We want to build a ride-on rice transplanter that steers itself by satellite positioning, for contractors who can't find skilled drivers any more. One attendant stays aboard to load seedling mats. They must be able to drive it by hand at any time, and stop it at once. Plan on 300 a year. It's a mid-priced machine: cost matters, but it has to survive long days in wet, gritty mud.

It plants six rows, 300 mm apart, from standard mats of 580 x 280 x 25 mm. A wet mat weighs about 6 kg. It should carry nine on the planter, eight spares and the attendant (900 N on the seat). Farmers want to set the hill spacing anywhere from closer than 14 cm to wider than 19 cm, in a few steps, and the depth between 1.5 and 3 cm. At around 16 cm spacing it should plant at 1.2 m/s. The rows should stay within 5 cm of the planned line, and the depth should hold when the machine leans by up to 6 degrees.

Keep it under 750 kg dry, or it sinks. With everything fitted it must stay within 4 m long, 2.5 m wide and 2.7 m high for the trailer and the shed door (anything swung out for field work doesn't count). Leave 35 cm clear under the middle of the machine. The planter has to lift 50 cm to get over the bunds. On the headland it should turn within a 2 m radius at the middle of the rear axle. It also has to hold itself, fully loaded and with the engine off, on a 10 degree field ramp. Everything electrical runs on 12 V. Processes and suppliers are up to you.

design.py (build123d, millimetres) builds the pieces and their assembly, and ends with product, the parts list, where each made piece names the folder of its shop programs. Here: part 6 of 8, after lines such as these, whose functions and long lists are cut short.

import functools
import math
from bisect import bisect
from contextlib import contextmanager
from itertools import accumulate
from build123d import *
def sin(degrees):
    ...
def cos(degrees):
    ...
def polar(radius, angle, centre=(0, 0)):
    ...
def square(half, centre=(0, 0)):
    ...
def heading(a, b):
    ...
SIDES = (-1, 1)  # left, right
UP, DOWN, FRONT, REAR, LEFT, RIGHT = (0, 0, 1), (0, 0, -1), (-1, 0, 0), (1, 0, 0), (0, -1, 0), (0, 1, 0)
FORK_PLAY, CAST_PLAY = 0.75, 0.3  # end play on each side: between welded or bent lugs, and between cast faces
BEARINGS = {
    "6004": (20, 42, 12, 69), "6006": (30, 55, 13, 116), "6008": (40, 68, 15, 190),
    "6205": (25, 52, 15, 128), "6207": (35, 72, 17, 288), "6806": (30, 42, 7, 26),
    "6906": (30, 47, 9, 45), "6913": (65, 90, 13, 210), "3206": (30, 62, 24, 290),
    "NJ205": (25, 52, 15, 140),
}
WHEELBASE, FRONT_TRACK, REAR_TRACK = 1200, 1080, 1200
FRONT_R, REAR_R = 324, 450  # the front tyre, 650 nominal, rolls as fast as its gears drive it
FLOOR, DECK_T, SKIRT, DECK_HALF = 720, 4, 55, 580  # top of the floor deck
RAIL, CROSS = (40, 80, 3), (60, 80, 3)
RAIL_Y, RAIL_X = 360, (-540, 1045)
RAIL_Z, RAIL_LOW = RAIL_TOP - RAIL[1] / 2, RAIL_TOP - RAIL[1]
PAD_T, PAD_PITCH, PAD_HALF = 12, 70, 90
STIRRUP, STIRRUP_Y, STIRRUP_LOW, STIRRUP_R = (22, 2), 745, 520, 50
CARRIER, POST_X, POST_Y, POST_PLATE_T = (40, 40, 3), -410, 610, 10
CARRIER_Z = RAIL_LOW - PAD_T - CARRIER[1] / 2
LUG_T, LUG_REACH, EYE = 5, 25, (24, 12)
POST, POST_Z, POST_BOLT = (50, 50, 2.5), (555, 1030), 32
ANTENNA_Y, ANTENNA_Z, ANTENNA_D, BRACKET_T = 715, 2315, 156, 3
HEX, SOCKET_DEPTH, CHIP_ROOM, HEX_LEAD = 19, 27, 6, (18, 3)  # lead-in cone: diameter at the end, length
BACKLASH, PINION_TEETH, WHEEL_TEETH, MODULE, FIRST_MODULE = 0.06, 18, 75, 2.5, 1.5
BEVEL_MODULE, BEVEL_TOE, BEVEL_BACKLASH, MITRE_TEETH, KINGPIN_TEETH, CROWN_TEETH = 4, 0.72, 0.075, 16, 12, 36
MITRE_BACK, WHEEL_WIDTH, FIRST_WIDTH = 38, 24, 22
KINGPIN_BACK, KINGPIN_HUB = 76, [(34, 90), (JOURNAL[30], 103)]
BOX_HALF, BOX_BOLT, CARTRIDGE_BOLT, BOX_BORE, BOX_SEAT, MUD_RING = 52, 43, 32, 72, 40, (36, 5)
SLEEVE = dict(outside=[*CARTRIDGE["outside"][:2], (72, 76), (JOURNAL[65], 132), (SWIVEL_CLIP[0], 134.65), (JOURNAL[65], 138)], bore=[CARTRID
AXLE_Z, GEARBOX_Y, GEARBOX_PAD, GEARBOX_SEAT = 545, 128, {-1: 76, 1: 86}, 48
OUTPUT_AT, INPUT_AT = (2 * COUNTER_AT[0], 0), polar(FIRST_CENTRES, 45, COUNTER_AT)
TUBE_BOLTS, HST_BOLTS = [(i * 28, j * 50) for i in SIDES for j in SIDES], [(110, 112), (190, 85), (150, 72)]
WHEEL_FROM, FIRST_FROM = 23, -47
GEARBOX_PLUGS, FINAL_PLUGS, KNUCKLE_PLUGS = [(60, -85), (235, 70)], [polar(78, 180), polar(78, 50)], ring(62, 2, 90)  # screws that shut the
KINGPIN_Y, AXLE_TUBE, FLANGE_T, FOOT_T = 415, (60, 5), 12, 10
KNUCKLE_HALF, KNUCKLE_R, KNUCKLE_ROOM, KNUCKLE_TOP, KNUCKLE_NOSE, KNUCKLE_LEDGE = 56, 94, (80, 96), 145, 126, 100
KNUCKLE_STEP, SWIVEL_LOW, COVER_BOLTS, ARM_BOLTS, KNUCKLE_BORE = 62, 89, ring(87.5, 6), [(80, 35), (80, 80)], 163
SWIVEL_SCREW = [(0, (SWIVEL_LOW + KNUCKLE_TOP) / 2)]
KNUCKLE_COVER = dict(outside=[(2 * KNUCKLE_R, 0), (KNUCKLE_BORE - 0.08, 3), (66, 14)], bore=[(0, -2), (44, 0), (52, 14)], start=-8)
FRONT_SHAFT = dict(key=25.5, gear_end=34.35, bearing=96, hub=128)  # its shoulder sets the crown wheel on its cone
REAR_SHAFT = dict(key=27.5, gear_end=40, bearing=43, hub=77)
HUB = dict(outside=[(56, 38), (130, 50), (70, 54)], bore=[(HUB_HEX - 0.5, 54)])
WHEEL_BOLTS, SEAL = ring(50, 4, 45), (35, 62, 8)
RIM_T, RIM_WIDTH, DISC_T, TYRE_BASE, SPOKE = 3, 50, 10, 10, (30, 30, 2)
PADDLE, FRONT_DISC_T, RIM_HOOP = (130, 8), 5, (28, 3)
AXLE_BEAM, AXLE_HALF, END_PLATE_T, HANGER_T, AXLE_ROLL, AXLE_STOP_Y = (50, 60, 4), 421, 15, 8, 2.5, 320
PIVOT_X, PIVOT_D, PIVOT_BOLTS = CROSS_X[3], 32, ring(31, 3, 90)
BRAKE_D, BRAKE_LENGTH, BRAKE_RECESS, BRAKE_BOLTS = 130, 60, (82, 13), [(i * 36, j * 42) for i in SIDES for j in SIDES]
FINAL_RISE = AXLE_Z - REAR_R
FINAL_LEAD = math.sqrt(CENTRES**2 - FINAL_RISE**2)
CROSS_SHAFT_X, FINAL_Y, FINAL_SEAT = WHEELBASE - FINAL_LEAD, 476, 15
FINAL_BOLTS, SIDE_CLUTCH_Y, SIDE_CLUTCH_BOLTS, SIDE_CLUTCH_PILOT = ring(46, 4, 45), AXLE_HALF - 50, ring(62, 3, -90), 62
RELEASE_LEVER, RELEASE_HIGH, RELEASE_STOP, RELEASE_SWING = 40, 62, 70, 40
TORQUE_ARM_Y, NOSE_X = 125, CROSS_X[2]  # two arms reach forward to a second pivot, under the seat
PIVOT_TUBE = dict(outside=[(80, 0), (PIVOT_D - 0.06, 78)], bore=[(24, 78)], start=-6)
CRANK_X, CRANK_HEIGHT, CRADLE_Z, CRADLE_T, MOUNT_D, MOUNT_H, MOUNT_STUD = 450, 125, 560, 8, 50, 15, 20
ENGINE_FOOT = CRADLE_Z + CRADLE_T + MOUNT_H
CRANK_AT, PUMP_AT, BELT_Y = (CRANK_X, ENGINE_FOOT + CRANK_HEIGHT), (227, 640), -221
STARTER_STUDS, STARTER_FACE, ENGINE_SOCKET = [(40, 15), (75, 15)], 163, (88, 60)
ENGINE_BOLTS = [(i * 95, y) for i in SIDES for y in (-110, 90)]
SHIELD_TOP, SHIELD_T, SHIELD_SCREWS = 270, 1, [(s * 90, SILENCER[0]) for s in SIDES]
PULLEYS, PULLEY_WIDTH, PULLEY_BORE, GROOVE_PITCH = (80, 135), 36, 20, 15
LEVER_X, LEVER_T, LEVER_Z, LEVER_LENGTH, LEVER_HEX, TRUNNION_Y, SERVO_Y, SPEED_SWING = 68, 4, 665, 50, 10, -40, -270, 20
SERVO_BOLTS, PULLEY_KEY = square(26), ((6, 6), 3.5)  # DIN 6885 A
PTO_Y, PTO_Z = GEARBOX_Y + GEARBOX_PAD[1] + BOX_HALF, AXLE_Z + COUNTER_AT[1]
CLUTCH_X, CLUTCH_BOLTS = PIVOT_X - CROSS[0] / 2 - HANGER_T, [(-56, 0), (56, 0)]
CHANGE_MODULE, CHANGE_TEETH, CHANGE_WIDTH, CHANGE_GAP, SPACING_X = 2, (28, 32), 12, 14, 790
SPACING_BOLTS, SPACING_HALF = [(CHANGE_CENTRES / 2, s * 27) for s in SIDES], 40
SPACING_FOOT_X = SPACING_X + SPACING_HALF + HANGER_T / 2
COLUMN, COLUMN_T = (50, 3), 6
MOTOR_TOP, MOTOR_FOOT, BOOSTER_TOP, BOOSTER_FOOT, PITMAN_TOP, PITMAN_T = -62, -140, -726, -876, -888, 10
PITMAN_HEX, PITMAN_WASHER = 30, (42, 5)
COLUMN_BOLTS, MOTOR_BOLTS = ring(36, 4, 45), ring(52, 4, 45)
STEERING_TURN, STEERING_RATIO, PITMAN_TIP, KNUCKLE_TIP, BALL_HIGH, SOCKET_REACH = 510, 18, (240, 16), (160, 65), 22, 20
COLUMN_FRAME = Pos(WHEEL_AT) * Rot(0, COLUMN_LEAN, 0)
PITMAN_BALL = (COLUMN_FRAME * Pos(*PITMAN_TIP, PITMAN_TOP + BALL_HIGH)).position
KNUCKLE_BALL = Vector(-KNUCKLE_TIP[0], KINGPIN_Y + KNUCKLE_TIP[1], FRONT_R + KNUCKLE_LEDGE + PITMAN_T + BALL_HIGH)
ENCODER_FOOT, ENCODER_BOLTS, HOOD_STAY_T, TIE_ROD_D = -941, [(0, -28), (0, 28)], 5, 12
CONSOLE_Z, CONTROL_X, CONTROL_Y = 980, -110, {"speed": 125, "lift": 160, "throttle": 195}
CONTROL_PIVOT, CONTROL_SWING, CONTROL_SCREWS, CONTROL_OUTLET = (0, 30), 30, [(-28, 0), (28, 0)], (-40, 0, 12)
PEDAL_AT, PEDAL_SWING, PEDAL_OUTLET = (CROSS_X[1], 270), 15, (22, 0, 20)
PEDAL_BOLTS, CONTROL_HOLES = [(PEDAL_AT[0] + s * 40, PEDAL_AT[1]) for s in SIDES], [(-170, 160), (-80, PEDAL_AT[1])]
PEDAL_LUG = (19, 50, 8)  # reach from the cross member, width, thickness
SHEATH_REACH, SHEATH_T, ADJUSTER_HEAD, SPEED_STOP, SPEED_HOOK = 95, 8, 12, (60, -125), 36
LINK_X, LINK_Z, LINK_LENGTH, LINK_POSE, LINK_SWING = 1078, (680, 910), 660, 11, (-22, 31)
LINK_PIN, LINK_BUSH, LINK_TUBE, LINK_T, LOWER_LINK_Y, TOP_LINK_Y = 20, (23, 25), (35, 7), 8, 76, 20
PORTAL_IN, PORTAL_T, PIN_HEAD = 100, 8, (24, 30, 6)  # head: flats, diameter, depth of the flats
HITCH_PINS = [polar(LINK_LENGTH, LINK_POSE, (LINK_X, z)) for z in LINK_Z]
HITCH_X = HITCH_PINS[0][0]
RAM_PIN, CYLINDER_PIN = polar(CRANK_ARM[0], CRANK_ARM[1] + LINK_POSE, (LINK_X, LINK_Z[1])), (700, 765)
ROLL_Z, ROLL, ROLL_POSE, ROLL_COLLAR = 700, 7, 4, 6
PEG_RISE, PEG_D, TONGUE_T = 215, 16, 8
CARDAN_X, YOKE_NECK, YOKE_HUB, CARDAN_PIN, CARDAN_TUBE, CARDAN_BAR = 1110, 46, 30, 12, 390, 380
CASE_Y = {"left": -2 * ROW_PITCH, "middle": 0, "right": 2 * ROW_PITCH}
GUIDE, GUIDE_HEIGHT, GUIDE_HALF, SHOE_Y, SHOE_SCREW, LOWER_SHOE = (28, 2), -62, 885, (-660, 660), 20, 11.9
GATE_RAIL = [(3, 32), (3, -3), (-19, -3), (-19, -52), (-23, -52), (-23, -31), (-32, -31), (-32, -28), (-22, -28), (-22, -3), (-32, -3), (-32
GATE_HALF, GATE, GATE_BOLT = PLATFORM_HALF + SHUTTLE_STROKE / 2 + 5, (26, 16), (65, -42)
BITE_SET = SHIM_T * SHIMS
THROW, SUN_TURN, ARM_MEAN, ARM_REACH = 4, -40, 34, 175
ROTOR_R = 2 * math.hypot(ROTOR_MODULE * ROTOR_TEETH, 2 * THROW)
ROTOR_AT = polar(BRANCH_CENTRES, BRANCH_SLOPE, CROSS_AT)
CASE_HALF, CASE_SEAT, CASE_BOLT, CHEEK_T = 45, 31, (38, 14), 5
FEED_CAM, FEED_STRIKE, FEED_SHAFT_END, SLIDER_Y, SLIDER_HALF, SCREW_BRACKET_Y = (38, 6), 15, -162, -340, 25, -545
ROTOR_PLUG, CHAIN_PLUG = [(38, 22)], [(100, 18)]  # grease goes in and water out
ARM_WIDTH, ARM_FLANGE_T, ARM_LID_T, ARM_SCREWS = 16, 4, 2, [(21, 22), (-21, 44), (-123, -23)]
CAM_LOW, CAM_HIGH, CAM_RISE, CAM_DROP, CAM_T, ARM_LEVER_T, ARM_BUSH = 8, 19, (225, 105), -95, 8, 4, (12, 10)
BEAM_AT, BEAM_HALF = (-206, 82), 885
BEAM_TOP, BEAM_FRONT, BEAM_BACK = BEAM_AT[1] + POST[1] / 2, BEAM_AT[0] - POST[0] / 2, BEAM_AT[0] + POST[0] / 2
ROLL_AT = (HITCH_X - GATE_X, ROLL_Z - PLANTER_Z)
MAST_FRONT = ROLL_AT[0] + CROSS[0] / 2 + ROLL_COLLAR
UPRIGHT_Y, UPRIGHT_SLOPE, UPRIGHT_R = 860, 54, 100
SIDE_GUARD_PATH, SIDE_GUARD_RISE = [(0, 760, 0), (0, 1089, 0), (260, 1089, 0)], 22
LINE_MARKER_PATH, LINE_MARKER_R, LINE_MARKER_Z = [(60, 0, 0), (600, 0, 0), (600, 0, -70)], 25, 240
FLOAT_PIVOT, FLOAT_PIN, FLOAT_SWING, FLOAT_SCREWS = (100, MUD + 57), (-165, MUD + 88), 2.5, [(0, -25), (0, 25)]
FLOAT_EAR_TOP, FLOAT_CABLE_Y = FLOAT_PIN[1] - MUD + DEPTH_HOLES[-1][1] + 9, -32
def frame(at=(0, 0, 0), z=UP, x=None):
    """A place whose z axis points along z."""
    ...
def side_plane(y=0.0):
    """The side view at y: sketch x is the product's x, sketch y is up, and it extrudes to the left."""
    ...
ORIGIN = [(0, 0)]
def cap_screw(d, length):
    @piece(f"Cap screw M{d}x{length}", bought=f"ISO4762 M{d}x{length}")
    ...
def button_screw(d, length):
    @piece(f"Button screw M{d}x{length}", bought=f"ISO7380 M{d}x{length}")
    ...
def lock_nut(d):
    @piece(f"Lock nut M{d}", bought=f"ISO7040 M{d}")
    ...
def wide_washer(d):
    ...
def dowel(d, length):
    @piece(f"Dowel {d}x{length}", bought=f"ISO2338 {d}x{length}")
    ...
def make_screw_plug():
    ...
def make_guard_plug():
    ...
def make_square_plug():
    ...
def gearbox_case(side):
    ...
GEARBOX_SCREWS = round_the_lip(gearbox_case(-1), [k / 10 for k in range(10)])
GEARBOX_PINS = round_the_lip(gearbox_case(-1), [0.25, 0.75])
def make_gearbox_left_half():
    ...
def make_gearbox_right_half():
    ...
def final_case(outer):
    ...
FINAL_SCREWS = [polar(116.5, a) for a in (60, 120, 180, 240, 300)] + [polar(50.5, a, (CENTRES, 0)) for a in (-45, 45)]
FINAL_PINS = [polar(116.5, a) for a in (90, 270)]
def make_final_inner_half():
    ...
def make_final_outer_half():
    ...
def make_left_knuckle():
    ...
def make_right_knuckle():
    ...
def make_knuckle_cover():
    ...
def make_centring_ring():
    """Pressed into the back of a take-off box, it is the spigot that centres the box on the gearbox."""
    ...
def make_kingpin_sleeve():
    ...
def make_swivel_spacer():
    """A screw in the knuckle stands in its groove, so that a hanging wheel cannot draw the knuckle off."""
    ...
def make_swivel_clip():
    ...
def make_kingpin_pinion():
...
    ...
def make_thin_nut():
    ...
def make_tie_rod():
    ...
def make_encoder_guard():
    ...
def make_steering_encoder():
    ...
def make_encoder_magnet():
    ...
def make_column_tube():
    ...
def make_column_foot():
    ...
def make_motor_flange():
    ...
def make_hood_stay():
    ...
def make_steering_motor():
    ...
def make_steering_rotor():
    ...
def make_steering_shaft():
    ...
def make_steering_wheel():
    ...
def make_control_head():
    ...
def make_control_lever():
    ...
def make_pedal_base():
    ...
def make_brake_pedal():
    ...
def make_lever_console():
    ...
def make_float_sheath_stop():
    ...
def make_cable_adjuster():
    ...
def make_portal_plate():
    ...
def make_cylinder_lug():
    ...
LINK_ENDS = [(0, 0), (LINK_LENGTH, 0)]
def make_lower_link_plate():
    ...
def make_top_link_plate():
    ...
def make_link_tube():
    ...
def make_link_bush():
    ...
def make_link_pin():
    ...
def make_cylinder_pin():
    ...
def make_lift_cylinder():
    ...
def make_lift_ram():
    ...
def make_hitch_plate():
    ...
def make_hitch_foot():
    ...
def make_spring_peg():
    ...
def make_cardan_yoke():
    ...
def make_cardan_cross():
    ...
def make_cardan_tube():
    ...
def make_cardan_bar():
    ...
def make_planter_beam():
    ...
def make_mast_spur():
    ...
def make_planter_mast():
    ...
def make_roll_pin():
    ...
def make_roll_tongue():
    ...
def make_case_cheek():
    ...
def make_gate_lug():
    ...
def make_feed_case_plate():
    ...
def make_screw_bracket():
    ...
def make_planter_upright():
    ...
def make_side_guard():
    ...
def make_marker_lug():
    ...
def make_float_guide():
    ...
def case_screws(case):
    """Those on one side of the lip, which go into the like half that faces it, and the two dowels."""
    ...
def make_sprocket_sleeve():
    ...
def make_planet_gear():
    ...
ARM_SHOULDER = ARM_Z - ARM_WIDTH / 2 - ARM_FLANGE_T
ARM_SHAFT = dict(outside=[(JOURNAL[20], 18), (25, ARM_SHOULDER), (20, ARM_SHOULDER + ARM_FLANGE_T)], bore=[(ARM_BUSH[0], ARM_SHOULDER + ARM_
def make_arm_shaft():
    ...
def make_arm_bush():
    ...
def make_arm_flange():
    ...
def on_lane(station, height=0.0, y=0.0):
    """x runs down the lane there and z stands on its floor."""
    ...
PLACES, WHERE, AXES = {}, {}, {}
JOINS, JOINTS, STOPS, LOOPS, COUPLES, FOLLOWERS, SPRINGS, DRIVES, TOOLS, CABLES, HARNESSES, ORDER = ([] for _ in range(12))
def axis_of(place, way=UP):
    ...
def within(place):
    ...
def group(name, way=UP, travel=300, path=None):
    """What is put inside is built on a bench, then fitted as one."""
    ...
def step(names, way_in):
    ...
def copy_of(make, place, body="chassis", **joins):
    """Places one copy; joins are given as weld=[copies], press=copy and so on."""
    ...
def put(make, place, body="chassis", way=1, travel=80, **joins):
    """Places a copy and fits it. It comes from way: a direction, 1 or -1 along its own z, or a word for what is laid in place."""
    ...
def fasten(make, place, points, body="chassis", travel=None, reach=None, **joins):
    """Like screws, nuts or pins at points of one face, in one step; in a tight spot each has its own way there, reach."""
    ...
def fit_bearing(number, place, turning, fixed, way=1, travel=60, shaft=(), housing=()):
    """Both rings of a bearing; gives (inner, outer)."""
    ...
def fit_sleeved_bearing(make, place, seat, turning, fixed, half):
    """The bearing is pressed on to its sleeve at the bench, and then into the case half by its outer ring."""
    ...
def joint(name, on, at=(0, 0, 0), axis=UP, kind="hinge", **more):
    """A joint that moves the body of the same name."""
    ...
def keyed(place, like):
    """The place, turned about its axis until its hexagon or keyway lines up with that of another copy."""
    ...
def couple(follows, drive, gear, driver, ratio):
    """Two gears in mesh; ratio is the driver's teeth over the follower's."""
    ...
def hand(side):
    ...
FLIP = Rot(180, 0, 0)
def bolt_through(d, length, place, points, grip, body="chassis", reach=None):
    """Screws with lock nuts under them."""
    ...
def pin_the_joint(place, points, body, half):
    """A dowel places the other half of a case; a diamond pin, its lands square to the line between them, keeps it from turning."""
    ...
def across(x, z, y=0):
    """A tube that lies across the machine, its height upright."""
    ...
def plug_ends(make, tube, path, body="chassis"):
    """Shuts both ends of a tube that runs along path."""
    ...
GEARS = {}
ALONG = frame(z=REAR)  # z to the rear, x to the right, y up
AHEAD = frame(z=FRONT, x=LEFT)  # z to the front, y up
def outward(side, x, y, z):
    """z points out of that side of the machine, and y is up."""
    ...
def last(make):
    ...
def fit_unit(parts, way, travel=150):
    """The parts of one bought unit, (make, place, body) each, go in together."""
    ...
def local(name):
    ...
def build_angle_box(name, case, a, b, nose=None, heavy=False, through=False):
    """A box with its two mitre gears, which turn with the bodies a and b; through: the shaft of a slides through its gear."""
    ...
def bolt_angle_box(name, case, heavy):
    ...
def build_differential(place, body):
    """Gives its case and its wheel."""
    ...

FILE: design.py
def build_gearbox():
    halves = {s: outward(s, 0, GEARBOX_Y, AXLE_Z) for s in SIDES}
    left = put(make_gearbox_left_half, halves[-1])
    seats = []
    for body, seat in (("gearbox input", "6004"), ("countershaft", "6006"), ("rear output", "6006"), ("differential", "6008")):
        place = local(body)
        joint(body, "chassis", tuple(place.position), RIGHT, **({"after": {"lift": 0, "planter roll": 0}} if body == "countershaft" else {}))
        with group(body, RIGHT, 200):
            if body == "gearbox input":
                shafts = [put(make_input_pinion, place, body)] * 2
            elif body == "countershaft":
                shafts = [put(make_countershaft, place, body)] * 2
                put(make_gear_key, place * Pos(0, 0, FIRST_FROM + FIRST_WIDTH / 2), body, tuple(axis_of(place, REAR)))
                GEARS["first gear"] = put(make_first_gear, place * Pos(0, 0, FIRST_FROM), body, -1, press=shafts[0])
            elif body == "rear output":
                shafts = [put(make_output_shaft, place, body)] * 2
                put(make_gear_key, place * Pos(0, 0, WHEEL_FROM + WHEEL_WIDTH / 2), body, tuple(axis_of(place, REAR)))
                GEARS["output gear"] = put(make_final_gear, place * Pos(0, 0, WHEEL_FROM), body, press=shafts[0])
            else:
                shafts = build_differential(place, body)
            fit_bearing(seat, place * FLIP * Pos(0, 0, GEARBOX_SEAT), body, "chassis", shaft=shafts[0], housing=left)
        seats.append((seat, place * Pos(0, 0, GEARBOX_SEAT), body, shafts[1]))
    rings = [fit_bearing(seat, place, body, "chassis", shaft=shaft)[1] for seat, place, body, shaft in seats]
    pin_the_joint(halves[-1] * FLIP, [(x, -y) for x, y in GEARBOX_PINS], "chassis", left)
    put(make_gearbox_right_half, halves[1], travel=100, press=rings)
    fasten(cap_screw(6, 20), halves[-1] * Pos(0, 0, 10), GEARBOX_SCREWS)
    fasten(make_screw_plug, halves[1] * Pos(0, 0, gearbox_case(1)["depth"]), [(-x, z) for x, z in GEARBOX_PLUGS])
    for name, a, b, shift in (("rear take-off", "rear output", "propeller shaft", 0), ("planter take-off", "countershaft", "planter line", GEARBOX_PAD[-1] - GEARBOX_PAD[1])):
        face = local(name + " box") * ALONG
        with group(name, tuple(axis_of(face)), 150):
            build_angle_box(name, "chassis", a, b, heavy=a == "rear output")
            put(make_centring_ring, face * FLIP * Pos(0, 0, BOX_HALF), press=GEARS[name + " box"])
            put(make_takeoff_shaft, local(name + " a") * Pos(0, 0, shift), a, -1, 140, press=GEARS[name + " a"])
        bolt_angle_box(name, "chassis", a == "rear output")
    pump = side_plane(BELT_Y).location * Pos(*PUMP_AT)
    joint("pump", "chassis", tuple(pump.position), LEFT)
    fit_unit([(make_hydrostatic_unit, Pos(), "chassis"), (make_hydraulic_motor_shaft, local("gearbox input"), "gearbox input"), (make_pump_shaft, pump, "pump"),
              (make_swash_trunnion, Pos(LEVER_X + LEVER_T, TRUNNION_Y, LEVER_Z) * AHEAD, "swash")], LEFT)
    fasten(cap_screw(8, 140), halves[-1] * Pos(0, 0, GEARBOX_PAD[-1] + 126), HST_BOLTS)
    fit_pulley(make_pump_pulley, pump, "pump")


def end_screw(d, length, place, body):
    put(wide_washer(d), place, body, travel=10)
    return fasten(cap_screw(d, length), place * Pos(0, 0, wide_washer(d).thickness), ORIGIN, body)[0]


def fit_pulley(make, place, body):
    put(make, place, body, travel=40)
    end_screw(8, 20, place * Pos(0, 0, PULLEY_WIDTH / 2), body)


def build_wheel_shaft(make, sizes, place, gear, gear_place, body, case, inboard):
    """Gives the outer rings of the inboard and the outboard bearing."""
    shaft = GEARS[body + " shaft"] = put(make, place, body)
    outboard = fit_bearing("6207", place * Pos(0, 0, sizes["bearing"]), body, case, travel=130, shaft=shaft)[1]
    put(make_gear_key, place * Pos(0, 0, sizes["key"]), body, tuple(axis_of(place, REAR)))
    GEARS[body] = put(gear, gear_place, body, tuple(-axis_of(place)), press=shaft)
    return fit_bearing(inboard, place, body, case, -1, shaft=shaft)[1], outboard


def fit_hub(place, body, case, housing, gap):
    """Seal, hub and the nut that draws it on; the hub's inner face stands gap outside the housing."""
    put(make_mud_seal, place * Pos(0, 0, -gap - SEAL[2]), case, travel=110, press=housing)
    GEARS[body + " hub"] = put(make_wheel_hub, place, body, travel=100, press=GEARS[body + " shaft"])
    put(wide_washer(20), place * Pos(0, 0, HUB["outside"][-1][1]), body)
    put(lock_nut(20), place * Pos(0, 0, HUB["outside"][-1][1] + wide_washer(20).thickness), body)

def build_front_corner(s):
    side = hand(s)
    name, knuckle_body, upright, wheel = f"{side} kingpin", f"{side} knuckle", f"{side} kingpin shaft", f"{side} front wheel"
    apex, box = (0, s * KINGPIN_Y, FRONT_R), local(f"{side} kingpin box")
    joint(upright, "chassis", apex)
    joint(knuckle_body, "chassis", apex, range=sorted((-50 * s, 39 * s)))
    joint(wheel, knuckle_body, apex, LEFT)
    joint(name + " pinion", knuckle_body, apex)
    LOOPS.extend({"between": [upright, name + " pinion"], "at": list((WHERE[name + " pinion"] * Pos(0, t * HEX / 2, KINGPIN_HUB[0][1])).position), "axis": UP} for t in SIDES)
    build_angle_box(name, "chassis", f"{side} half shaft", upright, make_kingpin_sleeve)
    sleeve = last(make_kingpin_sleeve)
    put(make_left_half_shaft if s < 0 else make_right_half_shaft, local(name + " a"), f"{side} half shaft", -1, 140, press=GEARS[name + " a"])
    put(make_kingpin_shaft, local(name + " b"), upright, travel=130, press=GEARS[name + " b"])
    width = BEARINGS["6913"][2]
    _, upper = fit_bearing("6913", Pos(apex) * Pos(0, 0, KNUCKLE_TOP - width), "chassis", knuckle_body, -1, 90, shaft=sleeve)
    put(make_swivel_spacer, Pos(apex) * Pos(0, 0, SWIVEL_LOW + width), knuckle_body, -1)
    _, lower = fit_bearing("6913", Pos(apex) * Pos(0, 0, SWIVEL_LOW), "chassis", knuckle_body, -1, shaft=sleeve)
    put(make_swivel_clip, Pos(apex) * Pos(0, 0, SWIVEL_LOW) * FLIP, travel=30, snap=sleeve)
    inner, _ = fit_bearing("6006", box * Pos(0, 0, SLEEVE["bore"][-2][1]), name + " pinion", "chassis", housing=sleeve)
    GEARS[name + " pinion"] = put(make_kingpin_pinion, local(name + " pinion"), name + " pinion", DOWN, press=inner)
    face = outward(s, 0, s * (KINGPIN_Y - KNUCKLE_HALF), FRONT_R)
    axle = local(f"{side} crown") * FLIP * Pos(0, 0, -KNUCKLE_HALF)
    with group(knuckle_body, DOWN, 150):
        case = put(make_left_knuckle if s < 0 else make_right_knuckle, face, knuckle_body)
        with group(f"{side} front wheel shaft", (0, -s, 0), 230):
            inboard, outboard = build_wheel_shaft(make_front_wheel_shaft, FRONT_SHAFT, axle, make_crown_wheel, local(f"{side} crown"), wheel, knuckle_body, "6205")
        put(make_knuckle_cover, face, knuckle_body, -1, press=inboard)
        fasten(cap_screw(6, 20), face * Pos(0, 0, KNUCKLE_COVER["start"]) * FLIP, COVER_BOLTS, knuckle_body)
        fasten(make_screw_plug, face * Pos(0, 0, KNUCKLE_COVER["start"]) * FLIP, KNUCKLE_PLUGS, knuckle_body)
        fit_hub(axle * Pos(0, 0, FRONT_SHAFT["hub"]), wheel, knuckle_body, case, FRONT_SHAFT["hub"] - KNUCKLE_NOSE)
        ledge = FRONT_R + KNUCKLE_LEDGE
        put(make_steering_arm, frame((0, s * KINGPIN_Y, ledge + PITMAN_T / 2), (0, 0, -s), FRONT), knuckle_body, UP)
        fasten(cap_screw(8, 25), Pos(0, s * (KINGPIN_Y - KNUCKLE_HALF), ledge + PITMAN_T), [(-x, s * z) for x, z in ARM_BOLTS], knuckle_body)
    JOINS.extend([ring_outside, case, "press"] for ring_outside in (outboard, upper, lower))
    end_screw(8, 16, face * Pos(*SWIVEL_SCREW[0]) * FLIP, knuckle_body)


def fit_change_gears(rotor):
    case, main, lay = SPACING_CASE, WHERE["line gear"], WHERE["lay shaft"]
    halves = {s: frame(tuple(main.position), (s, 0, 0), DOWN) for s in SIDES}
    bodies = dict(zip(SIDES, ("planter line", "clutch shaft")))
    screws, pins = case_screws(case)
    for body, shaft in (("planter line", WHERE["planter take-off box"]), ("lay shaft", lay), ("clutch shaft", main)):
        joint(body, "chassis", tuple(shaft.position), REAR)

    def fit_half(s):
        with group(f"{bodies[s]} half of the spacing case", FRONT):
            half = put(make_spacing_case_half, halves[s])
            for shaft, body in ((main, bodies[s]), (lay, "lay shaft")):
                fit_sleeved_bearing(make_change_gear_sleeve, shaft if s > 0 else shaft * FLIP, case["room"], body, "chassis", half)
        return half

    def fit_pair(s):
        shift = Pos(0, 0, s * (CHANGE_GAP + CHANGE_WIDTH) / 2)
        return put(make_small_change_gear, main * shift, bodies[s], FRONT), put(make_large_change_gear, lay * shift, "lay shaft", FRONT)
    with group("spacing gears", path=[(-35, 0, 0), (0, 0, -300)]):
        half = fit_half(1)
        put(make_lay_shaft, lay, "lay shaft", FRONT)
        shaft = put(make_clutch_shaft, main, "clutch shaft", press=rotor)
        put(make_mud_ring, main * Pos(0, 0, SPACING_HALF), "clutch shaft", travel=110, press=shaft)
        couple("clutch shaft", "lay shaft", *fit_pair(1), CHANGE_TEETH[1] / CHANGE_TEETH[0])
        put(make_change_gear_spacer, lay, "lay shaft", FRONT)
        couple("lay shaft", "planter line", *fit_pair(-1)[::-1], CHANGE_TEETH[0] / CHANGE_TEETH[1])
        fasten(dowel(5, 16), halves[-1] * Pos(0, 0, -8), pins, press=half)
        fit_half(-1)
        for s in SIDES:
            fasten(cap_screw(5, 16), halves[s] * Pos(0, 0, case["lip_t"] - 1), screws)
        with group("spacing bracket", DOWN):
            plate = put(make_spacing_bracket, Pos(SPACING_FOOT_X, PTO_Y, PTO_Z) * ALONG)
            put(make_axle_foot, Pos(SPACING_FOOT_X, RAIL_Y, RAIL_LOW - PAD_T), weld=plate)
        fasten(cap_screw(8, 20), halves[1] * Pos(0, 0, SPACING_HALF + HANGER_T), SPACING_BOLTS)
    fasten(cap_screw(10, 20), frame((SPACING_FOOT_X, RAIL_Y, RAIL_LOW - PAD_T - FOOT_T), DOWN), [(s * PAD_PITCH, 0) for s in SIDES])
    wiper = put(make_mud_ring, main * FLIP * Pos(0, 0, SPACING_HALF), "planter line", travel=20)
    return put(make_planter_line_shaft, local("planter take-off b"), "planter line", -1, press=wiper)


def fit_front_axle():
    clutch = Pos(CLUTCH_X, PTO_Y, PTO_Z) * AHEAD
    unit = fit_unit([(make_clutch_field, clutch, "chassis"), (make_clutch_rotor, keyed(clutch, "line gear"), "clutch shaft"), (make_clutch_armature, clutch, "clutch shaft")], FRONT)
    fasten(cap_screw(8, 16), clutch * Pos(0, 0, 8), CLUTCH_BOLTS)
    line = fit_change_gears(unit[1])
    propeller = put(make_propeller_shaft, local("rear take-off b"), "propeller shaft", -1, 340)
    with group("front axle", path=[(-60, 0, 0), (0, 0, -400)]):
        build_gearbox()
        for s in SIDES:
            inner_y, outer_y = GEARBOX_Y + s * GEARBOX_PAD[s], s * (KINGPIN_Y - BOX_HALF - FLANGE_T)
            with group(f"{hand(s)} axle tube", (0, s, 0)):
                tube = put(make_left_axle_tube if s < 0 else make_right_axle_tube, outward(s, 0, 0, AXLE_Z))
                put(make_axle_inner_flange, outward(s, 0, inner_y, AXLE_Z), way=-1, weld=tube)
                flange = put(make_axle_outer_flange, outward(s, 0, outer_y, AXLE_Z), weld=tube)
                put(make_axle_foot, Pos(0, s * RAIL_Y, RAIL_LOW - PAD_T), weld=flange)
            fasten(cap_screw(8, 25), outward(s, 0, inner_y + s * FLANGE_T, AXLE_Z), TUBE_BOLTS)
            with group(f"{hand(s)} front corner", (0, s, 0), 600):
                build_front_corner(s)
            fasten(cap_screw(8, 120), outward(s, 0, s * (KINGPIN_Y + BOX_HALF), AXLE_Z), square(BOX_BOLT))
    JOINS.extend([[line, GEARS["planter take-off b"], "press"], [propeller, GEARS["rear take-off b"], "press"]])
    fasten(cap_screw(10, 20), frame((0, 0, RAIL_LOW - PAD_T - FOOT_T), DOWN), [(s * PAD_PITCH, t * RAIL_Y) for s in SIDES for t in SIDES], reach=[(s * 250, 0, -60) for s in SIDES for _ in SIDES])


def build_final_drive(s):
    side, wheel = hand(s), f"{hand(s)} rear wheel"
    at = (WHEELBASE, s * FINAL_Y, REAR_R)
    joint(wheel, "rear axle", at, LEFT)
    inner_face, outer_face = (frame(at, (0, t * s, 0), (-FINAL_LEAD, 0, FINAL_RISE)) for t in SIDES)
    inner = put(make_final_inner_half, inner_face, "rear axle")
    place = local(f"{side} final pinion")
    with group(f"{side} final pinion", (0, s, 0), 200):
        pinion = GEARS[f"{side} final pinion"] = put(make_final_pinion, place, "rear cross shaft")
        put(make_final_stub_shaft, place, "rear cross shaft", -1, press=pinion)
        fit_bearing("6006", place * FLIP * Pos(0, 0, FINAL_SEAT), "rear cross shaft", "rear axle", travel=120, shaft=pinion, housing=inner)
    gear_place = local(f"{side} final gear") * Pos(0, 0, -WHEEL_WIDTH / 2)
    axle = gear_place * Pos(0, 0, WHEEL_WIDTH - REAR_SHAFT["gear_end"])
    with group(f"{side} rear wheel shaft", (0, s, 0), 100):
        inboard, outboard = build_wheel_shaft(make_rear_wheel_shaft, REAR_SHAFT, axle, make_final_gear, gear_place, wheel, "rear axle", "NJ205")
    JOINS.append([inboard, inner, "press"])
    _, ring_outside = fit_bearing("6006", place * Pos(0, 0, FINAL_SEAT), "rear cross shaft", "rear axle", shaft=pinion)
    pin_the_joint(outer_face, FINAL_PINS, "rear axle", inner)
    outer = put(make_final_outer_half, outer_face, "rear axle", travel=150, press=[outboard, ring_outside])
    fasten(cap_screw(6, 20), outer_face * Pos(0, 0, 10), FINAL_SCREWS, "rear axle")
    fasten(make_screw_plug, outer_face * Pos(0, 0, final_case(True)["depth"]), FINAL_PLUGS, "rear axle")
    fit_hub(axle * Pos(0, 0, REAR_SHAFT["hub"]), wheel, "rear axle", outer, 4)
    return inner_face


def fit_pivot_bushes(place, body, boss):
    for turn in (Pos(), FLIP):
        put(make_pivot_bush, place * turn * Pos(0, 0, 4.5), body, press=boss)


def fit_side_clutch(s):
    place, lever = outward(s, CROSS_SHAFT_X, s * SIDE_CLUTCH_Y, AXLE_Z), f"{hand(s)} clutch lever"
    joint(lever, "rear axle", (CROSS_SHAFT_X, s * SIDE_CLUTCH_Y, AXLE_Z + RELEASE_HIGH), UP, range=[-RELEASE_SWING, RELEASE_SWING])
    GEARS[lever] = [copy_of(make_side_clutch_housing, place, "rear axle"), copy_of(make_side_clutch, keyed(place, "rear axle a"), "rear cross shaft"), copy_of(make_side_clutch_lever, place, lever)]
    step(GEARS[lever], {"path": [(0, -10 * s, 0), (200, 0, 0)]})
    fasten(cap_screw(8, 16), place * Pos(0, 0, SIDE_CLUTCH_FOOT - SIDE_CLUTCH_FLANGE) * FLIP, [(x, -z) for x, z in SIDE_CLUTCH_BOLTS], "rear axle", reach=[(0, 0, 5 * z) for _, z in SIDE_CLUTCH_BOLTS])


def fit_rear_axle():
    body, pivots = "rear axle", [Pos(x, 0, AXLE_Z) * ALONG for x in (PIVOT_X, NOSE_X)]
    joint(body, "chassis", (PIVOT_X, 0, AXLE_Z), REAR, range=[-AXLE_ROLL, AXLE_ROLL], holds_by="load")
    joint("rear cross shaft", body, (CROSS_SHAFT_X, 0, AXLE_Z), LEFT)
    joint("propeller shaft", "chassis", (OUTPUT_AT[0], 0, AXLE_Z), REAR)
    with group(body, DOWN, 120):
        beam = put(make_axle_beam, across(PIVOT_X, AXLE_Z), body)
        arms = [put(make_torque_arm, Pos(0, s * TORQUE_ARM_Y, AXLE_Z) * ALONG, body, UP, weld=beam) for s in SIDES]
        nose = put(make_axle_nose, across(NOSE_X, AXLE_Z), body, FRONT, weld=arms)
        seats = [put(make_pivot_boss, pivot, body, weld=tube) for pivot, tube in zip(pivots, (beam, nose))]
        put(make_rear_box_lug, side_plane(BOX_HALF + FLANGE_T).location * Pos(CROSS_SHAFT_X, AXLE_Z), body, REAR, weld=beam)
        for s in SIDES:
            put(make_axle_end_plate, side_plane(s * (AXLE_HALF + END_PLATE_T / 2) + END_PLATE_T / 2).location * Pos(WHEELBASE, REAR_R), body, (0, s, 0), weld=beam)
        for pivot, boss in zip(pivots, seats):
            fit_pivot_bushes(pivot, body, boss)
        with group("rear axle box", REAR, 200):
            build_angle_box("rear axle", body, "rear cross shaft", "propeller shaft", heavy=True, through=True)
        bolt_angle_box("rear axle", body, True)
        for s in SIDES:
            fit_side_clutch(s)
        wiper = put(make_mud_ring, local("rear axle a") * FLIP * Pos(0, 0, BOX_HALF), "rear cross shaft")
        put(make_rear_cross_shaft, local("rear axle a"), "rear cross shaft", travel=850, press=wiper)
        for s in SIDES:
            with group(f"{hand(s)} final drive", (0, s, 0), 150):
                face = build_final_drive(s)
            fasten(cap_screw(10, 35), face * Pos(0, 0, FINAL_Y - AXLE_HALF), FINAL_BOLTS, body)
    STOPS.extend({"joint": body, "at": s * AXLE_ROLL, "between": [beam, f"Axle stop-{k}"]} for k, s in enumerate(SIDES, 1))
    brake = Pos(CLUTCH_X, 0, AXLE_Z) * AHEAD
    for hanger in (Pos(NOSE_X + CROSS[0] / 2 + HANGER_T, 0, AXLE_Z) * ALONG, brake):
        put(make_pivot_tube, hanger * Rot(0, 180, 0), way=-1, travel=100)
        fasten(cap_screw(6, 16), hanger * Pos(0, 0, -PIVOT_TUBE["start"]), PIVOT_BOLTS)
    put(make_rear_pinion_shaft, local("rear axle b"), "propeller shaft", travel=160, press=GEARS["rear axle b"])
    fit_unit([(make_brake_body, brake, "chassis"), (make_brake_hub, keyed(brake, "rear axle b"), "propeller shaft")], FRONT)
    fasten(cap_screw(8, 70), brake * Pos(0, 0, BRAKE_LENGTH), BRAKE_BOLTS)


def couple_the_drive():
    spur_ratio, crown_ratio = WHEEL_TEETH / PINION_TEETH, CROWN_TEETH / KINGPIN_TEETH
    couple("rear output", "countershaft", GEARS["output gear"], "Countershaft-1", 1 / spur_ratio)
    couple("propeller shaft", "rear output", GEARS["rear take-off b"], GEARS["rear take-off a"], 1)
    couple("rear cross shaft", "propeller shaft", GEARS["rear axle a"], GEARS["rear axle b"], 1)
    couple("gearbox input", "countershaft", "Input pinion-1", GEARS["first gear"], spur_ratio)
    couple("planter line", "countershaft", GEARS["planter take-off b"], GEARS["planter take-off a"], 1)
    couple("differential", "countershaft", "Differential wheel-1", "Countershaft-1", 1 / spur_ratio)
    for side in map(hand, SIDES):
        COUPLES.append({"follows": f"{side} half shaft", "drive": "differential", "ratio": 1, "between": [GEARS[f"{side} half shaft"], GEARS["spider"]]})
        couple(f"{side} kingpin shaft", f"{side} half shaft", GEARS[f"{side} kingpin b"], GEARS[f"{side} kingpin a"], 1)
        couple(f"{side} front wheel", f"{side} kingpin pinion", GEARS[f"{side} front wheel"], GEARS[f"{side} kingpin pinion"], 1 / crown_ratio)
        couple(f"{side} rear wheel", "rear cross shaft", GEARS[f"{side} rear wheel"], GEARS[f"{side} final pinion"], 1 / spur_ratio)
    # The 18 cc motor gives 25 N m at 87 bar and 40 N m at its 140 bar relief. Through 18:75 at 95 % it turns the countershaft, which drives both axles and the planter:
    # 1500 N m at the wheels, 2400 at most. It takes its oil from the pump at a rate that the swash plate sets; pump and motor are not coupled
    DRIVES.append({"joint": "countershaft", "by": ["Hydrostatic unit-1", "Hydraulic motor shaft-1"], "rated": 98, "peak": 158, "speed": 3070, "brake": True})


def fit_engine():
    bolts = [(CRANK_X + x, y) for x, y in ENGINE_BOLTS]
    crank = side_plane(BELT_Y).location * Pos(*CRANK_AT)
    joint("crankshaft", "chassis", tuple(crank.position), LEFT)
    with group("engine"):
        unit = fit_unit([(make_engine, Pos(CRANK_X, 0, CRANK_AT[1]), "chassis"), (make_crankshaft, crank, "crankshaft")], UP)
        fit_pulley(make_engine_pulley, crank, "crankshaft")
        put(make_heat_shield, local(unit[0]), travel=150)
        fasten(cap_screw(6, 10), local(unit[0]) * Pos(0, 0, SHIELD_TOP + SHIELD_T), SHIELD_SCREWS)
        fasten(lock_nut(6), Pos(CRANK_X + STARTER_FACE, 0, CRANK_AT[1]) * ALONG, STARTER_STUDS)
        for bolt in bolts:
            put(make_engine_mount, Pos(*bolt, CRADLE_Z + CRADLE_T), way=DOWN)
        fasten(lock_nut(8), Pos(0, 0, ENGINE_FOOT + 12), bolts, reach=[(3 * x, 0, 0) for x, _ in ENGINE_BOLTS])
    fasten(lock_nut(8), Pos(0, 0, CRADLE_Z) * FLIP, [(x, -y) for x, y in bolts])
    for s in SIDES:
        belt = put(make_drive_belt, side_plane(BELT_Y + s * GROOVE_PITCH / 2).location, way="wound")
        COUPLES.append({"follows": "pump", "drive": "crankshaft", "between": ["Pump pulley-1", "Engine pulley-1"], "belt": belt})
    DRIVES.append({"joint": "crankshaft", "by": unit, "rated": 36, "peak": 42, "speed": 21600})


def fit_speed_control():
    servo, swash = Pos(LEVER_X, SERVO_Y, LEVER_Z) * ALONG, Pos(LEVER_X + LEVER_T, TRUNNION_Y, LEVER_Z) * AHEAD
    joint("speed", "chassis", tuple(servo.position), REAR, range=[-SPEED_SWING, SPEED_SWING])
    joint("swash", "chassis", tuple(swash.position), REAR)
    joint("speed link", "speed", (LEVER_X + LEVER_T, SERVO_Y, LEVER_Z - LEVER_LENGTH), REAR)
    LOOPS.append({"between": ["speed link", "swash"], "at": [LEVER_X + LEVER_T, TRUNNION_Y, LEVER_Z - LEVER_LENGTH], "axis": REAR})
    unit = [copy_of(make_speed_servo, servo), copy_of(make_servo_shaft, servo, "speed")]
    step(unit, {"path": [(-110, 0, 0), (0, 0, -400)]})
    fasten(cap_screw(5, 12), servo * Pos(0, 0, -8), SERVO_BOLTS)
    levers = []
    for place, body in ((servo, "speed"), (swash, "swash")):
        levers.append(put(make_speed_lever, place, body, travel=10))
        end_screw(5, 12, place * Pos(0, 0, LEVER_T), body)
    put(make_speed_link, servo * Pos(0, -LEVER_LENGTH, LEVER_T + 0.25), "speed link", DOWN)
    for y, lever, body in zip((0, TRUNNION_Y - SERVO_Y), levers, ("speed", "swash")):
        put(make_speed_link_pin, servo * Pos(y, -LEVER_LENGTH), body, travel=8.8, press=lever)
    DRIVES.append({"joint": "speed", "by": unit, "rated": 6, "peak": 10, "speed": 60})


def fit_steering_gear():
    with within(COLUMN_FRAME):
        joint("steering", "chassis", range=[-STEERING_TURN, STEERING_TURN])
        joint("pitman", "chassis")
    for s in SIDES:
        rod, knuckle_body = f"{hand(s)} tie rod", f"{hand(s)} knuckle"
        inner, outer = (Vector(p.X, s * p.Y, p.Z) for p in (PITMAN_BALL, KNUCKLE_BALL))
        way = (outer - inner).normalized()
        joint(rod, "pitman", tuple(inner), tuple(way), "ball")
        LOOPS.append({"between": [rod, knuckle_body], "at": list(outer), "type": "ball"})
        with group(rod, path=[(0, 0, 30), (-30, 0, 0), (0, s * 190, 0), (-700, 0, 0)]):
            put(make_tie_rod, frame(tuple(inner), tuple(way)), rod)
            for ball, stud_way, along, body in ((inner, axis_of(COLUMN_FRAME), way, "pitman"), (outer, Vector(UP), -way, knuckle_body)):
                socket = Plane(ball, along, stud_way - along * along.dot(stud_way)).location
                put(make_thin_nut, socket * ALONG * Pos(0, 0, SOCKET_REACH + 20), rod, -1, 30)
                fit_unit([(make_ball_stud, frame(tuple(ball), stud_way) * Pos(0, 0, -BALL_HIGH), body), (make_ball_socket, socket, rod)], tuple(-along), 40)
        put(lock_nut(10), Pos(outer) * Pos(0, 0, -BALL_HIGH - PITMAN_T) * FLIP, knuckle_body)
    with within(COLUMN_FRAME):
        unit = fit_unit([(make_steering_booster, Pos(), "chassis"), (make_booster_input, Pos(), "steering"), (make_booster_output, Pos(), "pitman")], DOWN, 200)
        COUPLES.append({"follows": "pitman", "drive": "steering", "ratio": -1 / STEERING_RATIO, "between": unit[:0:-1], "unit": True})
        arm = put(make_pitman_arm, Pos(0, 0, PITMAN_TOP), "pitman", DOWN)
        STOPS.extend({"joint": "steering", "at": s * STEERING_TURN, "between": [arm, last(make_steering_stop)]} for s in SIDES)
        under = Pos(0, 0, PITMAN_TOP - PITMAN_T) * FLIP
        fasten(lock_nut(10), under, [(PITMAN_TIP[0], s * PITMAN_TIP[1]) for s in SIDES], "pitman")
        put(make_pitman_washer, under, "pitman", travel=10)
        screw = fasten(cap_screw(8, 20), under * Pos(0, 0, PITMAN_WASHER[1]), ORIGIN, "pitman")
        put(make_encoder_magnet, under * Pos(0, 0, PITMAN_WASHER[1] + 8), "pitman", glue=screw)


def fit_steering_column():
    with within(COLUMN_FRAME):
        with group("column"):
            tube = put(make_column_tube, Pos())
            put(make_column_foot, Pos(0, 0, BOOSTER_TOP + COLUMN_T), way=DOWN, weld=tube)
            put(make_motor_flange, Pos(0, 0, MOTOR_FOOT - COLUMN_T), weld=tube)
            put(make_hood_stay, COLUMN_FRAME.inverse(), way=FRONT, weld=tube)
            put(make_lever_console, COLUMN_FRAME.inverse() * Pos(0, 0, CONSOLE_Z), way=REAR, weld=tube)
            with within(COLUMN_FRAME.inverse()):
                weld_tie_tabs([tube])
        fasten(cap_screw(8, 25), Pos(0, 0, BOOSTER_TOP + 2 * COLUMN_T), COLUMN_BOLTS, travel=90, reach=[(0, 12 * y, 400) for _, y in COLUMN_BOLTS])
        motor = fit_unit([(make_steering_motor, Pos(), "chassis"), (make_steering_rotor, Pos(), "steering")], UP)
        fasten(cap_screw(8, 20), Pos(0, 0, MOTOR_FOOT - COLUMN_T) * FLIP, MOTOR_BOLTS)
        put(make_steering_shaft, Pos(), "steering", travel=750, press=last(make_booster_input))
        put(make_steering_wheel, Pos(), "steering")
        fasten(cap_screw(8, 20), Pos(0, 0, -25), ORIGIN, "steering")
        DRIVES.append({"joint": "steering", "by": motor, "rated": 7, "peak": 16, "speed": 540})


def fit_steering_encoder():
    with group("encoder guard", path=[(-120, 0, 0), (0, 0, -200)]):
        put(make_encoder_guard, Pos())
        put(make_steering_encoder, COLUMN_FRAME * Pos(0, 0, ENCODER_FOOT), travel=30)
        fasten(cap_screw(5, 12), COLUMN_FRAME * Pos(0, 0, ENCODER_FOOT - BRACKET_T) * FLIP, ENCODER_BOLTS)
    fasten(button_screw(5, 12), Pos(POST_X, 0, CARRIER_Z - CARRIER[1] / 2 - BRACKET_T) * FLIP, ENCODER_BOLTS, reach=[(0, -10 * y, -200) for _, y in ENCODER_BOLTS])


def fit_controls():
    def fit_lever(body, place, fixed, moving, ends, holds_by=None):
        unit = GEARS[body] = fit_unit([(fixed, place, "chassis"), (moving, place, body)], RIGHT)
        joint(body, "chassis", tuple((place * Pos(seen_at(CONTROL_PIVOT))).position), LEFT, range=ends, holds_by=holds_by or unit)
        STOPS.extend({"joint": body, "at": end, "between": unit[::-1]} for end in ends)
    for name, y in CONTROL_Y.items():
        fit_lever(name + " handle", Pos(CONTROL_X, y, CONSOLE_Z), make_control_head, make_control_lever, [-CONTROL_SWING, CONTROL_SWING])
        fasten(cap_screw(6, 20), Pos(CONTROL_X, y, CONSOLE_Z - SHEATH_T) * FLIP, CONTROL_SCREWS)
    fit_lever("brake pedal", Pos(*PEDAL_AT, FLOOR), make_pedal_base, make_brake_pedal, [0, 2 * PEDAL_SWING], "hand")
    bolt_through(6, 25, Pos(0, 0, FLOOR + 4), PEDAL_BOLTS, 4 + DECK_T + PEDAL_LUG[2])


def fit_wheels():
    for s in SIDES:
        for end, make_rim, make_tyre in (("front", make_front_rim, make_front_tyre), ("rear", make_rear_rim, make_rear_tyre)):
            body = f"{hand(s)} {end} wheel"
            face = local(GEARS[body + " hub"]) * Pos(0, 0, HUB["outside"][1][1])
            at = (0, s * FRONT_TRACK / 2, FRONT_R) if end == "front" else (WHEELBASE, s * REAR_TRACK / 2, REAR_R)
            centre = frame(at, (0, s, 0), DOWN)
            with group(body, (0, s, 0), 70):
                if end == "front":
                    inside = [put(make_front_disc, face, body)]
                else:
                    plate = put(make_rear_wheel_plate, face, body)
                    inside = [put(make_spoke, face * Rot(0, 0, 120 * k) * Pos(0, 0, DISC_T + SPOKE[0] / 2) * ALONG, body, (0, s, 0), weld=plate) for k in range(3)]
                    inside = put(make_rim_hoop, centre, body, weld=inside)
                rim = put(make_rim, centre, body, weld=inside)
                put(make_tyre, centre, body, "poured", overmould=rim)  # vulcanised on in a press
            fasten(cap_screw(10, 20), face * Pos(0, 0, FRONT_DISC_T if end == "front" else DISC_T), WHEEL_BOLTS, body)


def lying(at, y, turn=0):
    """A piece drawn in the side view, with its middle plane at y."""
    return side_plane(y).location * Pos(*at) * Rot(0, 0, turn)


def pointing(side, at, y, turn=0):
    """z points to that side; x is turned in the side view."""
    return frame((at[0], y, at[1]), (0, side, 0), (cos(turn), 0, sin(turn)))


def seen_at(at, y=0):
    return (at[0], y, at[1])


def weld_lift_brackets(members):
    for s in SIDES:
        put(make_portal_plate, lying((0, 0), s * (PORTAL_IN + PORTAL_T / 2)), way=REAR, weld=members[3])
        put(make_cylinder_lug, lying((0, 0), s * TOP_LINK_Y), way=UP, weld=members[2])


def pin_through(make, at, half, body):
    put(make, pointing(1, at, half), body, travel=2 * half + 26)
    put(lock_nut(16), pointing(-1, at, -half), body, travel=26)


def build_link(body, make, pivot, half, way):
    with group(body, way):
        tubes = [put(make_link_tube, lying(polar(x, LINK_POSE, pivot), 0), body) for x, _ in LINK_ENDS]
        for s in SIDES:
            put(make, lying(pivot, s * half, LINK_POSE), body, (0, s, 0), 100, weld=tubes)
        for tube in tubes:
            for turn in (Pos(), FLIP):
                put(make_link_bush, local(tube) * turn * Pos(0, 0, PORTAL_IN - FORK_PLAY - LINK_BUSH[1]), body, press=tube)

def fit_lift():
    low, top = ((LINK_X, z) for z in LINK_Z)
    slope = heading(CYLINDER_PIN, RAM_PIN)
    joint("lift", "chassis", seen_at(top), LEFT, range=[end - LINK_POSE for end in LINK_SWING], after={"planter roll": 0})
    joint("lower link", "chassis", seen_at(low), LEFT)
    joint("hitch", "lift", seen_at(HITCH_PINS[1]), LEFT)
    joint("lift cylinder", "chassis", seen_at(CYLINDER_PIN), LEFT)
    joint("lift ram", "lift cylinder", seen_at(RAM_PIN), seen_at(polar(1, slope)), "slide")
    LOOPS.append({"between": ["lower link", "hitch"], "at": seen_at(HITCH_PINS[0]), "axis": LEFT})
    LOOPS.append({"between": ["lift ram", "lift"], "at": seen_at(RAM_PIN), "axis": LEFT})
    build_link("lower link", make_lower_link_plate, low, LOWER_LINK_Y, REAR)
    with group("top link and cylinder", path=[(120, 0, 0), (330, 0, 30), (0, 0, 300)]):
        build_link("lift", make_top_link_plate, top, TOP_LINK_Y, UP)
        unit = fit_unit([(make_lift_cylinder, lying(CYLINDER_PIN, 0, slope), "lift cylinder"), (make_lift_ram, lying(RAM_PIN, 0, slope), "lift ram")], FRONT)
        pin_through(make_cylinder_pin, RAM_PIN, TOP_LINK_Y + LINK_T / 2, "lift")
    with group("hitch", REAR):
        foot = put(make_hitch_foot, across(HITCH_X, ROLL_Z), "hitch")
        boss = put(make_pivot_boss, Pos(HITCH_X, 0, ROLL_Z) * ALONG, "hitch", weld=foot)
        for s in SIDES:
            plate = put(make_hitch_plate, lying((0, 0), s * (PORTAL_IN + PORTAL_T / 2)), "hitch", (0, s, 0), weld=foot)
            GEARS[f"{hand(s)} roll stop"] = put(make_spring_peg, pointing(-s, (HITCH_X, ROLL_Z + PEG_RISE), s * PORTAL_IN), "hitch", travel=20, weld=plate)
        fit_pivot_bushes(Pos(HITCH_X, 0, ROLL_Z) * ALONG, "hitch", boss)
    for at, body in ((low, "chassis"), (top, "chassis"), *((pin, "hitch") for pin in HITCH_PINS)):
        pin_through(make_link_pin, at, PORTAL_IN + PORTAL_T, body)
    pin_through(make_cylinder_pin, CYLINDER_PIN, TOP_LINK_Y + LINK_T / 2, "chassis")
    DRIVES.append({"joint": "lift", "by": unit, "rated": 2750, "peak": 3440, "speed": 20, "brake": True})  # at 100 and 125 bar, links down; a check valve holds it


def fit_cardan(planter_input, shaft):
    """planter_input has its z along the planter's input shaft and its origin at the rear cross."""
    front, rear = Vector(CARDAN_X, PTO_Y, PTO_Z), planter_input.position
    way = (rear - front).normalized()
    rear_pin = axis_of(planter_input, RIGHT)
    middle_pin = way.cross(rear_pin).normalized()
    front_pin = Vector(REAR).cross(middle_pin).normalized()
    PLACES[make_clutch_armature][0] = frame((CLUTCH_X, PTO_Y, PTO_Z), FRONT, tuple(front_pin.cross(Vector(FRONT))))
    joint("front cross", "clutch shaft", tuple(front), tuple(front_pin))
    joint("cardan tube", "front cross", tuple(front), tuple(middle_pin))
    joint("cardan bar", "cardan tube", tuple((front + rear) / 2), tuple(way), "slide")
    joint("rear cross", "cardan bar", tuple(rear), tuple(middle_pin))
    LOOPS.extend({"between": ["rear cross", "planter input"], "at": list(rear + rear_pin * (24 * s)), "axis": list(rear_pin)} for s in SIDES)

    def place(at, shaft_way, pin):
        return Plane(at, shaft_way, pin).location

    rear_half = [copy_of(make_cardan_yoke, place(rear, -axis_of(planter_input), rear_pin), "planter input", press=shaft),
                 copy_of(make_cardan_cross, place(rear, rear_pin.cross(middle_pin), rear_pin), "rear cross"),
                 copy_of(make_cardan_bar, place(rear, -way, middle_pin), "cardan bar")]
    front_half = [copy_of(make_cardan_yoke, place(front, FRONT, front_pin), "clutch shaft", press=last(make_clutch_armature)),
                  copy_of(make_cardan_cross, place(front, front_pin.cross(middle_pin), front_pin), "front cross"),
                  copy_of(make_cardan_tube, place(front, way, middle_pin), "cardan tube")]
    step(front_half + rear_half, {"from": REAR, "travel": 200})


def build_planter_frame():
    body = "planter roll"
    with group("planter frame"):
        beam = put(make_planter_beam, across(*BEAM_AT), body)
        plugged = [(make_square_plug, beam, [(0, 0, s * BEAM_HALF) for s in SIDES])]
        spur = put(make_mast_spur, Pos(0, 0, BEAM_TOP + POST[1] / 2) * ALONG, body, UP, weld=beam)
        mast = put(make_planter_mast, Pos(MAST_FRONT + POST[0] / 2, 0, 0), body, FRONT, weld=spur)
        put(make_roll_pin, Pos(seen_at(ROLL_AT)) * ALONG, body, FRONT, weld=mast)
        pegs = (ROLL_AT[0], ROLL_AT[1] + PEG_RISE)
        tongue = put(make_roll_tongue, lying(pegs, 0), body, FRONT, weld=mast)
        put(make_feed_case_plate, lying((0, 0), PTO_Y + BOX_HALF + FLANGE_T / 2), body, UP, weld=beam)
        put(make_screw_bracket, lying((0, 0), SCREW_BRACKET_Y), body, UP, weld=beam)
        stop = put(make_float_sheath_stop, frame((FLOAT_PIN[0], FLOAT_CABLE_Y, BEAM_AT[1] + 15), UP, RIGHT), body, REAR, weld=beam)
        for name, y in CASE_Y.items():
            GEARS[name + " float guide"] = put(make_float_guide, lying((0, 0), y + 38), body, FRONT, weld=beam)
            for s in SIDES:
                cheek = put(make_case_cheek, lying((0, 0), y + s * (CASE_HALF + CHEEK_T / 2)), body, REAR, weld=beam)
                put(make_gate_lug, on_lane(0) * frame((GATE_RAIL[2][0] + BITE_SET, y + s * GATE_BOLT[0], GATE_BOLT[1]), FRONT, UP), body, (0, s, 0), weld=cheek)
        for s in SIDES:
            peg = put(make_spring_peg, pointing(s, pegs, s * TONGUE_T / 2), body, weld=tongue)
            STOPS.append({"joint": body, "at": -s * ROLL - ROLL_POSE, "between": [peg, GEARS[f"{hand(s)} roll stop"]]})
            upright = put(make_planter_upright, Pos(0, s * UPRIGHT_Y, 0), body, weld=beam)
            guard = put(make_side_guard, frame((BEAM_BACK + STIRRUP[0] / 2, 0, BEAM_AT[1]), seen_at(polar(s, 90 + SIDE_GUARD_RISE))), body, REAR, weld=beam)
            GEARS[f"{hand(s)} marker lug"] = put(make_marker_lug, marker_pivot(s) * frame((0, 0, LUG_T / 2), (0, 0, s), (0, s, 0)), body, (0, s, 0), weld=upright)
            plugged.append((make_guard_plug, guard, SIDE_GUARD_PATH))
    GEARS["float adjuster"] = put(make_cable_adjuster, local(stop), body, travel=20)
    for make, tube, path in plugged:
        plug_ends(make, tube, path, body)


def marker_pivot(side):
    return Pos(BEAM_AT[0], side * (UPRIGHT_Y + GUIDE[0] / 2 + LUG_REACH), LINE_MARKER_Z) * Rot(0, UPRIGHT_SLOPE, 0) * Pos(0, 0, -LUG_T / 2)


def build_chain_case(make, case, at, y, slope, wheels, chain):
    """wheels: (sprocket, body, turn of its hexagon) at the lower shaft and at the other. The lower one drives or follows the other by the chain."""
    halves = {s: pointing(s, at, y, slope) for s in SIDES}
    shafts = [polar(x, slope, at) for x, _, _ in case["plan"]]
    screws, pins = case_screws(case)
    for s in SIDES:
        with group(f"{hand(s)} half of the {wheels[1][1]} case", RIGHT, 60):
            half = put(make, halves[s], "planter roll")
            for shaft, (_, body, turn) in zip(shafts, wheels):
                fit_sleeved_bearing(make_sprocket_sleeve, pointing(s, shaft, y, turn), CASE_SEAT, body, "planter roll", half)
        if s < 0:
            sprockets = [put(wheel, lying(shaft, y, turn), body, RIGHT) for shaft, (wheel, body, turn) in zip(shafts, wheels)]
            links = put(chain, lying(at, y, slope), "planter roll", "wound")
            fasten(dowel(5, 16), halves[1] * Pos(0, 0, -8), pins, "planter roll", press=half)
    for s in SIDES:
        fasten(cap_screw(5, 16), halves[s] * Pos(0, 0, case["lip_t"] - 1), screws, "planter roll")
        fasten(button_screw(5, 6), halves[s] * Pos(0, 0, case["depth"]), CHAIN_PLUG, "planter roll")
    order = slice(None, None, 1 if wheels[1][1] == "feed shaft" else -1)
    follows, drive = [body for _, body, _ in wheels][order]
    COUPLES.append({"follows": follows, "drive": drive, "between": sprockets[order], "belt": links})


def throws(turn):
    """The ways in which the centres of idler and planet stand off their pivots, when that end of the rotor points to turn."""
    def driven(angle):
        return -angle - 2 * heading((0, 0), polar(-2 * THROW, -angle, (ROTOR_R / 2, 0)))

    idler = driven(SUN_TURN - turn)
    return turn + idler, turn + driven(idler)


def arm_pitch(turn):
    return ARM_MEAN + throws(turn)[1] - SUN_TURN


def fit_arm_shaft(arm, bearing, s, y, turn):
    """The shaft is pressed into its bearing while an anvil still reaches the inner ring; gives the planet that is pressed on behind it."""
    at, out, planet_turn = polar(ROTOR_R, turn, ROTOR_AT), (0, s, 0), throws(turn)[1]
    with group(f"shaft of {arm}", out, 100):
        shaft = put(make_arm_shaft, pointing(s, at, y, arm_pitch(turn)), arm, press=bearing)
        put(make_arm_flange, lying(at, y + s * (ARM_SHOULDER + ARM_FLANGE_T / 2), arm_pitch(turn)), arm, out, weld=shaft)
        for way, z in ((-1, ARM_SHAFT["start"]), (1, ARM_SHOULDER + ARM_FLANGE_T - ARM_BUSH[1])):
            put(make_arm_bush, local(shaft) * Pos(0, 0, z), arm, way, 20, press=shaft)
    return put(make_planet_gear, lying(polar(THROW, planet_turn, at), y, planet_turn), arm, (0, -s, 0), press=shaft)
